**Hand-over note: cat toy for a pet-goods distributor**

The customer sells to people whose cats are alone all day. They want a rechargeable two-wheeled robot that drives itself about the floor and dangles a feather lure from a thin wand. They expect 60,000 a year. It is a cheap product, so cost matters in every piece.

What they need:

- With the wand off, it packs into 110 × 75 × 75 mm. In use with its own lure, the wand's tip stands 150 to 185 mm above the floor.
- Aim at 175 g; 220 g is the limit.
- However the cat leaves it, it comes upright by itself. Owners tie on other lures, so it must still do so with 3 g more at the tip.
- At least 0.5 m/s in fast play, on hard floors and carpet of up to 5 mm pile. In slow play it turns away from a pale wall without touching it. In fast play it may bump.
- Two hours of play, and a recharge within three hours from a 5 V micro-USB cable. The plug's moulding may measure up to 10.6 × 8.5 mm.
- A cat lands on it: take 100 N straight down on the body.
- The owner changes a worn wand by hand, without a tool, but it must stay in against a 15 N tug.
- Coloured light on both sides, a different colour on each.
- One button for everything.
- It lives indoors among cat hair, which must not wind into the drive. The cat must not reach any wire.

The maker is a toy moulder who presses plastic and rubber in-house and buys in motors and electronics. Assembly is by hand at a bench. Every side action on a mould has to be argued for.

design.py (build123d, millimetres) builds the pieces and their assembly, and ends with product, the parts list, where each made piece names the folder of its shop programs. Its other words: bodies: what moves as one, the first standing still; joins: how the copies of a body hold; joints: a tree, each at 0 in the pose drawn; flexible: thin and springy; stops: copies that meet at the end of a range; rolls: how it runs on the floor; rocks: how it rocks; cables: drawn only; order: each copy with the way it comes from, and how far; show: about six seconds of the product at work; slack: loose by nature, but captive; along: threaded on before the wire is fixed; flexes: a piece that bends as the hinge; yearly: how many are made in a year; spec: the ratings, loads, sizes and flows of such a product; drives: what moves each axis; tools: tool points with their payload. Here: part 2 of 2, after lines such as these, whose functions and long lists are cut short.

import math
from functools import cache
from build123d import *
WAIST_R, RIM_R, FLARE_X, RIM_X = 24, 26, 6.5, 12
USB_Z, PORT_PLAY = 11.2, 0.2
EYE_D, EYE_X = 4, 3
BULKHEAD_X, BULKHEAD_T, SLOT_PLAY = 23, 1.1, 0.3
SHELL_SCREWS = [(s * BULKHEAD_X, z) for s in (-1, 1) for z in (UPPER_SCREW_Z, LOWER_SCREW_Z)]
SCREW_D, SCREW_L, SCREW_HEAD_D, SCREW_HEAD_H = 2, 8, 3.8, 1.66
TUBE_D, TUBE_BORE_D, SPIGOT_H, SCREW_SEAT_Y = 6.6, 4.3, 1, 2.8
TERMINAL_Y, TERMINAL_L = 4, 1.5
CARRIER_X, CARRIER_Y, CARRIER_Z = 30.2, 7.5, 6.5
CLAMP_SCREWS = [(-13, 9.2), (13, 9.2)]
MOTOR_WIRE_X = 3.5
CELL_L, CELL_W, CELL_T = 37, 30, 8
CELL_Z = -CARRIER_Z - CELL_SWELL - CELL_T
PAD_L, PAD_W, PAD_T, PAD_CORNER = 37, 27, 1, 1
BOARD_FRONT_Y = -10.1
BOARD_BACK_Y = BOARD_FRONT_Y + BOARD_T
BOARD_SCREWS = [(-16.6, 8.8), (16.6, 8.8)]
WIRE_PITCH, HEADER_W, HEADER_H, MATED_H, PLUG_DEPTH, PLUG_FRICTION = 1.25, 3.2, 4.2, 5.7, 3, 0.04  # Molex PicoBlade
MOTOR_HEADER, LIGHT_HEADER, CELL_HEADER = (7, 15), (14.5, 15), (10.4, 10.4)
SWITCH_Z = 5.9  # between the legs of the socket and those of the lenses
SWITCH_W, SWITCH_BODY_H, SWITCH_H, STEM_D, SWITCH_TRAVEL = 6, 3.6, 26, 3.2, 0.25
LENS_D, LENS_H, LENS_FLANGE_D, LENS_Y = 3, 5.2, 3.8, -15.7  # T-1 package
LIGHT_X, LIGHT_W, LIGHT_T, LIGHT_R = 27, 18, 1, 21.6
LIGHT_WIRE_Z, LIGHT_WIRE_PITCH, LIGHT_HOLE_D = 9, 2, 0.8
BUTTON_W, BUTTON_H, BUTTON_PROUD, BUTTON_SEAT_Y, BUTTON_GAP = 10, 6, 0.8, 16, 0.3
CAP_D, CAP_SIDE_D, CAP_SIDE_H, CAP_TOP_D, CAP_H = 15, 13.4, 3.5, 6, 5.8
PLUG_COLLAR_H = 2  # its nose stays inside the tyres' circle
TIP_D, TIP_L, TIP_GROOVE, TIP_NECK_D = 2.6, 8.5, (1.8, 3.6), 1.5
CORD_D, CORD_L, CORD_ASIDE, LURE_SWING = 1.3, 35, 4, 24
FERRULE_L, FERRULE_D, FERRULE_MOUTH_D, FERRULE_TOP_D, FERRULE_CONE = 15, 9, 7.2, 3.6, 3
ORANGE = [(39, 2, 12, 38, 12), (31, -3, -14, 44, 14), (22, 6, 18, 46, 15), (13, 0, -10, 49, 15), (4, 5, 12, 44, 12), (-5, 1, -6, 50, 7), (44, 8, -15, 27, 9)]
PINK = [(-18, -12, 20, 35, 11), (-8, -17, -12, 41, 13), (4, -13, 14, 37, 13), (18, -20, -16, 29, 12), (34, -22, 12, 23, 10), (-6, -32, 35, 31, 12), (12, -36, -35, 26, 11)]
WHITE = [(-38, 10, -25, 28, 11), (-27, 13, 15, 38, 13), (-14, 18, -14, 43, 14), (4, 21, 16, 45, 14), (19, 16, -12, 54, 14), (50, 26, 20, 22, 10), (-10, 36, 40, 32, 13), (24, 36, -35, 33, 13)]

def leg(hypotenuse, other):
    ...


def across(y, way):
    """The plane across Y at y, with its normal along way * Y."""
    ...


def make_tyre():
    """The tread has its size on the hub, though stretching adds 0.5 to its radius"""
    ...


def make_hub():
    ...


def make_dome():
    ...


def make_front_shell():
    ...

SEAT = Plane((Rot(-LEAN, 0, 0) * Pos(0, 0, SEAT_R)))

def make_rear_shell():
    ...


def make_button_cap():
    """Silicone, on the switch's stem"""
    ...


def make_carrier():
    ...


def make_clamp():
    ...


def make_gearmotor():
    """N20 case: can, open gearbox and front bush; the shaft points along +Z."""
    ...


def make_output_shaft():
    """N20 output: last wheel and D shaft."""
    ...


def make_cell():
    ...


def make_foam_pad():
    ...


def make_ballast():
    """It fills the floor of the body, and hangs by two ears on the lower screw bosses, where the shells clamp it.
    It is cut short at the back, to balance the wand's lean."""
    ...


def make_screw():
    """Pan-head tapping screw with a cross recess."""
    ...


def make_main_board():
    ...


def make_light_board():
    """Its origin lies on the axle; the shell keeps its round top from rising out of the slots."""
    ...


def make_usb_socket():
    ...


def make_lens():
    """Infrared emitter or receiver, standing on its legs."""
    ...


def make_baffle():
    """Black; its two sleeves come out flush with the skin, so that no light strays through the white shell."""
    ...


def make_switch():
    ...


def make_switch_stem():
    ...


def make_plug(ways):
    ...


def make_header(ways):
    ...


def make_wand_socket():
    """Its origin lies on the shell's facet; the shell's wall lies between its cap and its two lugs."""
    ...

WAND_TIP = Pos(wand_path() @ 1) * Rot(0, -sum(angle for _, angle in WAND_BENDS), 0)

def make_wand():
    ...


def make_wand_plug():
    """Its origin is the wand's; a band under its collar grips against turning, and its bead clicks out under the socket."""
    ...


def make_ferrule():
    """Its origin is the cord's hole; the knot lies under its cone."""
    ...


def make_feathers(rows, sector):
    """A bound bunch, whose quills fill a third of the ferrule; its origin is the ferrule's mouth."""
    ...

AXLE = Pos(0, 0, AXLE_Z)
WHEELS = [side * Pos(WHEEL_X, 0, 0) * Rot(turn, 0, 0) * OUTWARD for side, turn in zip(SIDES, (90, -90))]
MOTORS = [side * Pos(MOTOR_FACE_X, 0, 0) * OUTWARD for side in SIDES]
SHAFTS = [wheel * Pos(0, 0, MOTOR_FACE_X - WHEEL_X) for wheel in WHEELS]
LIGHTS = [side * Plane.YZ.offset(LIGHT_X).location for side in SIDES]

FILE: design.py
SOCKET = AXLE * SEAT.location
WAND = SOCKET * Pos(0, 0, CAP_H + PLUG_COLLAR_H)
LOOP = WAND * WAND_TIP * Pos(0, 0, sum(TIP_GROOVE) / 2)
FERRULE = Pos(LOOP.position + Vector(-CORD_ASIDE, 0, -CORD_L)) * Rot(0, -LURE_SWING, 0)
TUFT = FERRULE * Pos(0, 0, -FERRULE_L)


def facing(x, y, z, way):
    """At a point from the axle, with Z along way * Y."""
    return AXLE * Pos(x, 0, z) * across(y, way).location


def header_place(spot, side):
    return facing(side * spot[0], BOARD_BACK_Y, spot[1], 1)


if __name__ == "__main__":
    tyre, hub, dome, screw = make_tyre(), make_hub(), make_dome(), make_screw()
    gearmotor, output_shaft, light_board = make_gearmotor(), make_output_shaft(), make_light_board()
    headers, plugs = {n: make_header(n) for n in (2, 3, 4)}, {n: make_plug(n) for n in (2, 3, 4)}
    assembly = Compound(children=[
        AXLE * make_front_shell(),  # Front shell-1
        AXLE * make_rear_shell(),  # Rear shell-1
        AXLE * make_carrier(),  # Carrier-1
        AXLE * make_clamp(),  # Clamp-1
        *[place * gearmotor for place in MOTORS],  # Gearmotor
        *[place * output_shaft for place in SHAFTS],  # Output shaft
        *[place * hub for place in WHEELS],  # Hub
        *[place * tyre for place in WHEELS],  # Tyre
        WHEELS[0] * dome,  # Left dome-1
        WHEELS[1] * dome,  # Right dome-1
        AXLE * Pos(0, 0, CELL_Z) * make_cell(),  # Cell-1
        AXLE * Pos(0, 0, CELL_Z - PAD_T) * make_foam_pad(),  # Foam pad-1
        AXLE * make_ballast(),  # Ballast-1
        facing(0, BOARD_BACK_Y, 0, -1) * make_main_board(),  # Main board-1
        *[place * light_board for place in LIGHTS],  # Light board
        facing(0, BOARD_FRONT_Y, USB_Z, -1) * make_usb_socket(),  # USB socket-1
        facing(-EYE_X, LENS_Y, 0, -1) * make_lens(),  # Infrared emitter-1
        facing(EYE_X, LENS_Y, 0, -1) * make_lens(),  # Infrared receiver-1
        facing(0, BOARD_FRONT_Y, 0, -1) * make_baffle(),  # Sensor baffle-1
        facing(0, BOARD_BACK_Y, SWITCH_Z, 1) * make_switch(),  # Switch-1
        facing(0, BOARD_BACK_Y, SWITCH_Z, 1) * make_switch_stem(),  # Switch stem-1
        AXLE * make_button_cap(),  # Button cap-1
        *[header_place(MOTOR_HEADER, s) * headers[2] for s in (-1, 1)],  # Motor socket
        *[header_place(MOTOR_HEADER, s) * plugs[2] for s in (-1, 1)],  # Motor plug
        *[header_place(LIGHT_HEADER, s) * headers[4] for s in (-1, 1)],  # Light socket
        *[header_place(LIGHT_HEADER, s) * plugs[4] for s in (-1, 1)],  # Light plug
        header_place(CELL_HEADER, 1) * headers[3],  # Cell socket-1
        header_place(CELL_HEADER, 1) * plugs[3],  # Cell plug-1
        *[facing(x, SCREW_SEAT_Y, z, 1) * screw for x, z in SHELL_SCREWS],  # Screw
        *[facing(x, BOARD_BACK_Y, z, 1) * screw for x, z in BOARD_SCREWS],  # Screw
        *[AXLE * Pos(x, y, CARRIER_Z) * screw for x, y in CLAMP_SCREWS],  # Screw
        SOCKET * make_wand_socket(),  # Wand socket-1
        WAND * make_wand_plug(),  # Wand plug-1
        WAND * make_wand(),  # Wand-1
        FERRULE * make_ferrule(),  # Ferrule-1
        TUFT * make_feathers(ORANGE, 0),  # Orange feathers-1
        TUFT * make_feathers(PINK, 240),  # Pink feathers-1
        TUFT * make_feathers(WHITE, 120),  # White feathers-1
    ])


def at(place, x=0, y=0, z=0):
    return list((place * Pos(x, y, z)).position)


def pointing(place, x, y, z):
    return list((place * Pos(x, y, z)).position - place.position)


def wire(colour, *points, d=0.8):
    """A lead inside the body, through (point from the axle, direction)."""
    return {"d": d, "finish": f"{colour} plastic", "through": [["body", at(AXLE, *point), list(way)] for point, way in points]}


PLUG_TOP_Y = BOARD_BACK_Y + MATED_H
BACK, FRONT, UP, DOWN = (0, 1, 0), (0, -1, 0), (0, 0, 1), (0, 0, -1)


def motor_leads(s):
    x, z = MOTOR_HEADER
    slot = s * MOTOR_WIRE_X
    inner, outer = s * (x - WIRE_PITCH / 2), s * (x + WIRE_PITCH / 2)
    return [wire("red", ((inner, PLUG_TOP_Y, z), BACK), ((s * 5, 0, 11.5), (-s * 0.5, 0, -1)), ((slot, -TERMINAL_Y, CARRIER_Z), (0, -0.5, -1)), ((slot, -TERMINAL_Y, 0.75), DOWN)),
            wire("black", ((outer, PLUG_TOP_Y, z), BACK), ((slot, TERMINAL_Y, CARRIER_Z + 1), DOWN), ((slot, TERMINAL_Y, 0.75), DOWN))]


def light_leads(s):
    x, z = LIGHT_HEADER
    leads = []
    for k, colour in zip((-1.5, -0.5, 0.5, 1.5)[::-s], ("white", "red", "green", "blue")):
        y = -k * LIGHT_WIRE_PITCH
        leads.append(wire(colour, ((s * (x + k * WIRE_PITCH), PLUG_TOP_Y, z), BACK), ((s * (x + k * WIRE_PITCH + 1.5), y + 2.5, 12.5), (s, 0.3, -1)),
                          ((s * BULKHEAD_X, y, LIGHT_WIRE_Z + 0.4), (s, 0, -0.1)), ((s * LIGHT_X, y, LIGHT_WIRE_Z), (s, 0, 0)), d=0.7))
    return leads


def cell_leads():
    """Behind the carrier, to the protection circuit in the cell's end."""
    x, z = CELL_HEADER
    leads = []
    for k, colour in zip((-1, 0, 1), ("red", "yellow", "black")):
        pole, y, end = x + k * WIRE_PITCH, CARRIER_Y + 3 - k * WIRE_PITCH, CELL_L / 2
        leads.append(wire(colour, ((pole, PLUG_TOP_Y, z), BACK), ((pole + 1, 5, z), (0.4, 1, 0)), ((end + 1, y, 2), DOWN),
                          ((end + 1.4, y, -CARRIER_Z), DOWN), ((end, y, CELL_Z + CELL_T - 3), (-1, 0, -1))))
    return leads


LOOP_R = (TIP_NECK_D + CORD_D) / 2
WHITE_PLASTIC, BLACK_PLASTIC = "#f4f4f8 plastic", "black plastic"
N20 = "N20 gear motor 3.7 V 0.5 W, 75:1, 180 rpm, 0.45 A stalled, 3 mm D shaft"
TACT = "tactile switch 6 x 6 x 26, 1.6 N, 12 V 50 mA"
BOARD_PARTS = ["USB socket-1", "Infrared emitter-1", "Infrared receiver-1"]
SOCKETS = ["Motor socket-1", "Motor socket-2", "Light socket-1", "Light socket-2", "Cell socket-1"]
PLUGS = [name.replace("socket", "plug") for name in SOCKETS]
FEATHERS = ["Orange feathers-1", "Pink feathers-1", "White feathers-1"]

product = {
    "name": "Two-wheeled feather cat toy robot",
    "yearly": 60000,
    "pieces": {
        "Front shell": {"folder": "front_shell", "material": "ABS", "finish": WHITE_PLASTIC},
        "Rear shell": {"folder": "rear_shell", "material": "ABS", "finish": WHITE_PLASTIC},
        "Carrier": {"folder": "carrier", "material": "ABS", "finish": "dark grey plastic"},
        "Clamp": {"folder": "clamp", "material": "ABS", "finish": "dark grey plastic"},
        "Hub": {"folder": "hub", "material": "ABS", "finish": WHITE_PLASTIC},
        "Tyre": {"folder": "tyre", "material": "rubber NR", "finish": "#aaadb0 plastic"},
        "Left dome": {"folder": "dome", "material": "PC", "finish": "#30f030 plastic"},
        "Right dome": {"folder": "dome", "material": "PC", "finish": "#ecf820 plastic"},
        "Ballast": {"folder": "ballast", "material": "zinc", "finish": "zinc"},
        "Foam pad": {"folder": "foam_pad", "material": "foam", "finish": "black foam"},  # soft EVA tape
        "Main board": {"folder": "main_board", "material": "FR4", "finish": "green plastic"},
        "Light board": {"folder": "light_board", "material": "FR4", "finish": "green plastic"},
        "Sensor baffle": {"folder": "sensor_baffle", "material": "PP", "finish": BLACK_PLASTIC},
        "Button cap": {"folder": "button_cap", "material": "silicone", "finish": "#d8dadc plastic"},
        "Wand socket": {"folder": "wand_socket", "material": "ABS", "finish": WHITE_PLASTIC},
        "Wand plug": {"folder": "wand_plug", "material": "TPE", "finish": WHITE_PLASTIC},  # Shore 80 A
        "Wand": {"folder": "wand", "material": "PA6", "finish": WHITE_PLASTIC, "flexible": True},
        "Ferrule": {"folder": "ferrule", "material": "ABS", "finish": BLACK_PLASTIC},
        "Gearmotor": {"bought": N20, "finish": "zinc steel", "material": "steel", "grams": 9},
        "Output shaft": {"bought": N20, "finish": "steel", "material": "steel", "grams": 1},
        "Cell": {"bought": "lithium polymer cell 803035, 3.7 V 800 mAh, with protection circuit and thermistor, 37 long in all", "finish": "aluminium", "grams": 17},
        "USB socket": {"bought": "micro-USB B socket Molex 105133, vertical, 5 V 1.8 A", "finish": "stainless steel", "inside": BLACK_PLASTIC, "grams": 0.3},
        "Infrared emitter": {"bought": "infrared LED 3 mm, 940 nm, 100 mA, 0.15 W", "finish": "#101420 plastic", "grams": 0.15},
        "Infrared receiver": {"bought": "phototransistor 3 mm with daylight filter", "finish": BLACK_PLASTIC, "grams": 0.15},
        "Switch": {"bought": TACT, "finish": BLACK_PLASTIC, "grams": 0.3},
        "Switch stem": {"bought": TACT, "finish": BLACK_PLASTIC, "grams": 0.25},
        "Motor socket": {"bought": "PicoBlade header 2 poles, 1.25 pitch, 1 A", "finish": "#e8e0c8 plastic", "grams": 0.06},
        "Motor plug": {"bought": "PicoBlade plug 2 poles, 1.25 pitch, 1 A", "finish": "white plastic", "grams": 0.05},
        "Light socket": {"bought": "PicoBlade header 4 poles, 1.25 pitch, 1 A", "finish": "#e8e0c8 plastic", "grams": 0.1},
        "Light plug": {"bought": "PicoBlade plug 4 poles, 1.25 pitch, 1 A", "finish": "white plastic", "grams": 0.09},
        "Cell socket": {"bought": "PicoBlade header 3 poles, 1.25 pitch, 1 A", "finish": "#e8e0c8 plastic", "grams": 0.08},
        "Cell plug": {"bought": "PicoBlade plug 3 poles, 1.25 pitch, 1 A", "finish": "white plastic", "grams": 0.07},
        "Screw": {"bought": f"TAPPING {SCREW_D}x{SCREW_L}"},
        "Orange feathers": {"bought": "bound bunch of dyed feathers, orange", "material": "feather", "finish": "#ff7a22 plastic", "grams": 0.25},
        "Pink feathers": {"bought": "bound bunch of dyed feathers, pink", "material": "feather", "finish": "#fbb4c0 plastic", "grams": 0.2},
        "White feathers": {"bought": "bound bunch of feathers, white", "material": "feather", "finish": "#f6f2f4 plastic", "grams": 0.25},
    },
    "bodies": {
        "body": ["Front shell-1"],
        "left wheel": ["Output shaft-1", "Hub-1", "Tyre-1", "Left dome-1"],
        "right wheel": ["Output shaft-2", "Hub-2", "Tyre-2", "Right dome-1"],
        "button": ["Switch stem-1", "Button cap-1"],
        "wand": ["Wand-1"],
        "lure": ["Ferrule-1", *FEATHERS],
    },
    "joins": [
        *[[f"Hub-{n}", f"Output shaft-{n}", "press"] for n in (1, 2)],
        *[[f"Tyre-{n}", f"Hub-{n}", "press"] for n in (1, 2)],  # stretched on, keyed, with its bead behind the hub's mouth
        ["Left dome-1", "Hub-1", "snap"], ["Right dome-1", "Hub-2", "snap"],
        ["Foam pad-1", "Ballast-1", "glue"], ["Foam pad-1", "Cell-1", "glue"],  # the pad carries its own adhesive
        ["Light board-1", "Clamp-1", "press"], ["Light board-2", "Clamp-1", "press"], ["Wand socket-1", "Rear shell-1", "press"],  # between crush ribs
        *[[part, "Main board-1", "solder"] for part in (*BOARD_PARTS, "Switch-1", *SOCKETS)],
        *[[plug, socket, "press"] for plug, socket in zip(PLUGS, SOCKETS)],  # plugged in, held by their friction lock
        ["Button cap-1", "Switch stem-1", "press"],
        ["Wand plug-1", "Wand socket-1", "snap"], ["Wand plug-1", "Wand-1", "overmould"],
        *[[bunch, "Ferrule-1", "glue"] for bunch in FEATHERS],
    ],
    "joints": [
        {"name": "left wheel", "type": "hinge", "on": "body", "moves": "left wheel", "at": at(MOTORS[0]), "axis": [1, 0, 0]},
        {"name": "right wheel", "type": "hinge", "on": "body", "moves": "right wheel", "at": at(MOTORS[1]), "axis": [1, 0, 0]},
        {"name": "button", "type": "slide", "on": "body", "moves": "button", "at": at(AXLE, 0, BUTTON_SEAT_Y, SWITCH_Z), "axis": list(FRONT), "range": [0, SWITCH_TRAVEL]},
        # The rod bends along its length and every way; the hinge is its chord, fore and aft, with the tip bent by 90
        {"name": "wand flex", "type": "hinge", "on": "body", "moves": "wand", "at": at(WAND), "axis": [1, 0, 0], "range": [-45, 45], "flexes": "Wand-1"},
        {"name": "lure swing", "type": "ball", "on": "wand", "moves": "lure", "at": at(LOOP), "axis": [0, 0, 1], "slack": True},
    ],
    "stops": [
        {"joint": "button", "at": 0, "between": ["Switch stem-1", "Switch-1"]},
        {"joint": "button", "at": SWITCH_TRAVEL, "between": ["Switch stem-1", "Switch-1"]},
    ],
    "drives": [{"joint": f"{side} wheel", "by": [f"Gearmotor-{n}", f"Output shaft-{n}"], "rated": 0.012, "peak": 0.05, "speed": 1080} for n, side in ((1, "left"), (2, "right"))],
    "tools": [{"on": "Wand-1", "at": at(LOOP), "payload_kg": 0.003}],
    "rolls": {"along": list(FRONT), "wheels": [["left wheel", "Tyre-1"], ["right wheel", "Tyre-2"]]},
    # The body has no runners and no stop: it hangs between the wheels and pitches on the motors' shafts, this far in play
    "rocks": {"axis": [1, 0, 0], "centre": at(AXLE), "range": [-30, 30]},
    # Rails: VBUS, 5 V 0.45 A from the USB socket, feeds only the charger U1.
    # VBAT, 3.7 V from the protected cell by three leads to BT1 and through the fuse F1, 0.3 A running, 1 A at most with both motors stalled, feeds motors, lights and emitter.
    # 3.3 V, 10 mA from the regulator U5, feeds the controller U2, the tilt sensor U6 and the infrared receiver.
    # Motors: the bridges U3 and U4, by two leads each from J3 and J4; both return through the shunt R5, which U2 reads.
    # Lights: VBAT and three outputs of U2, by four leads each from J5 and J6.
    # Infrared emitter, receiver and switch stand on the main board, at pins of U2. A long press puts both bridges to sleep, which cuts both drives.
    # The body's weight bears 10.6 mN m from both motors together, 5.3 at 30 degrees of pitch. The controller's program must keep to this; it is left out
    # - Speed is ramped by 60 rpm a second (1.6 mN m, 21 degrees at most), and the ramp waits while the pitch is over 20 degrees (33 at most with the payload).
    # - At 45 degrees, or 0.4 A for half a second, the wheels are held: it brakes, lets the body swing back, and backs away.
    # - It roams at 90 rpm, from which it stops in a second and 150 mm, and heeds the echo only within 15 degrees of level. At 180 rpm the tyres are its bumpers.
    "cables": [
        *motor_leads(-1), *motor_leads(1), *light_leads(-1), *light_leads(1), *cell_leads(),
        {"d": CORD_D, "finish": BLACK_PLASTIC, "through": [
            *[["wand", at(LOOP * Rot(0, 0, a), -LOOP_R), pointing(LOOP * Rot(0, 0, a), 0, -1, 0)] for a in (0, 90, 180, 270)],
            ["wand", at(LOOP, -LOOP_R - 1.5, 0, -1), [-0.3, 0, -1]],
            ["lure", at(Pos(FERRULE.position), 1.8, 0, 10), list(DOWN)],
            ["lure", at(FERRULE, 0.3, 0, 1), [-0.2, 0, -1]], ["lure", at(FERRULE, z=-FERRULE_CONE - 1), pointing(FERRULE, *DOWN)]]},
    ],
    "order": [
        {"put": ["Front shell-1"]},  # it lies face down until the body is shut
        {"put": ["Sensor baffle-1"], "from": BACK, "travel": 30},
        {"group": "board", "steps": [
            {"put": ["Main board-1"]},
            {"put": BOARD_PARTS, "from": FRONT, "travel": 8},
            {"put": SOCKETS, "from": BACK, "travel": 8},
            {"put": ["Switch-1", "Switch stem-1"], "from": BACK, "travel": 8}]},
        {"put": ["@board"], "from": BACK, "travel": 30},
        {"put": ["Screw-5", "Screw-6"], "from": BACK, "travel": 25},
        {"group": "keel", "steps": [
            {"put": ["Ballast-1"]},
            {"put": ["Foam pad-1"], "from": UP, "travel": 10},
            {"put": ["Cell-1"], "from": UP, "travel": 10}]},
        {"put": ["@keel"], "from": BACK, "travel": 30},
        {"group": "chassis", "steps": [
            {"put": ["Carrier-1"]},
            {"put": ["Gearmotor-1", "Output shaft-1"], "from": UP, "travel": 15},
            {"put": ["Gearmotor-2", "Output shaft-2"], "from": UP, "travel": 15},
            {"put": ["Clamp-1"], "from": UP, "travel": 8},
            {"put": ["Screw-7", "Screw-8"], "from": UP, "travel": 12},
            {"put": ["Light board-1", "Light board-2"], "from": UP, "travel": 10}]},
        {"put": ["@chassis"], "from": BACK, "travel": 40},
        {"put": PLUGS, "from": BACK, "travel": 15},
        {"put": ["Button cap-1"], "from": BACK, "travel": 8},
        {"group": "rear", "steps": [
            {"put": ["Rear shell-1"]},
            {"put": ["Wand socket-1"], "from": pointing(SOCKET, *FRONT), "travel": 18}]},
        {"put": ["@rear"], "from": BACK, "travel": 30},
        {"put": [f"Screw-{n}" for n in range(1, 5)], "from": BACK, "travel": 35},
        *[step for n, side, s in ((1, "Left", -1), (2, "Right", 1)) for step in (
            {"group": f"{side} wheel", "steps": [
                {"put": [f"Hub-{n}"]},
                {"put": [f"Tyre-{n}"], "from": [s, 0, 0], "travel": 32}]},
            {"put": [f"@{side} wheel"], "from": [s, 0, 0], "travel": 30},  # pressed on by the end of its boss
            {"put": [f"{side} dome-1"], "from": [s, 0, 0], "travel": 12})],
        # The plug is moulded over the wand, not pushed on
        {"group": "wand", "steps": [{"put": ["Wand-1"]}, {"put": ["Wand plug-1"], "from": pointing(WAND, *DOWN), "travel": 14}]},
        {"put": ["@wand"], "from": pointing(WAND, *UP), "travel": 14},
        {"group": "lure", "steps": [
            {"put": ["Orange feathers-1"]},
            {"put": ["Pink feathers-1"], "from": pointing(FERRULE, -1, -2, 0), "travel": 20},
            {"put": ["White feathers-1"], "from": pointing(FERRULE, -1, 2, 0), "travel": 20},
            {"put": ["Ferrule-1"], "from": pointing(FERRULE, *UP), "travel": 10}]},
        {"put": ["@lure"], "from": BACK, "travel": 40},  # tied on by its cord
    ],
    "show": [
        {"move": {"button": SWITCH_TRAVEL}, "seconds": 0.3},
        {"move": {"button": 0}, "light": True, "seconds": 0.3},
        {"move": {"roll": 25, "rock": -15, "wand flex": -6, "lure swing.tilt": 20}, "seconds": 0.5, "steady": True},
        {"move": {"roll": 100, "rock": -5, "wand flex": 8, "lure swing.tilt": -10, "lure swing.lean": 10}, "seconds": 0.5, "steady": True},
        {"move": {"roll": 175, "rock": 18, "wand flex": 25, "lure swing.tilt": -25}, "seconds": 0.5, "steady": True},
        {"move": {"roll": 200, "rock": 6, "wand flex": -10, "lure swing.tilt": 5, "lure swing.lean": -10}, "seconds": 0.5, "steady": True},
        {"move": {"roll": 175, "rock": 14, "wand flex": 12, "lure swing.tilt": -20}, "seconds": 0.5, "steady": True},
        {"move": {"roll": 100, "rock": 4, "wand flex": -6, "lure swing.tilt": 10, "lure swing.lean": 10}, "seconds": 0.5, "steady": True},
        {"move": {"roll": 25, "rock": -18, "wand flex": -22, "lure swing.tilt": 25}, "seconds": 0.5, "steady": True},
        {"move": {"roll": 0, "rock": -6, "wand flex": 8, "lure swing.tilt": -10, "lure swing.lean": 0}, "seconds": 0.5, "steady": True},
        {"move": {"rock": 5, "wand flex": 4, "lure swing.tilt": -6}, "seconds": 0.6},
        {"move": {"rock": 0, "wand flex": 0, "lure swing.tilt": 0}, "seconds": 0.6},
    ],
    "spec": {"grams": 175, "volts": 3.7, "watts": 1.2, "run_hours": 2,
             "loads": [{"on": "Front shell-1", "newtons": 100, "way": list(DOWN), "at": at(AXLE, 0, -3, leg(WAIST_R, 3))}]},  # a cat lands on the body
}
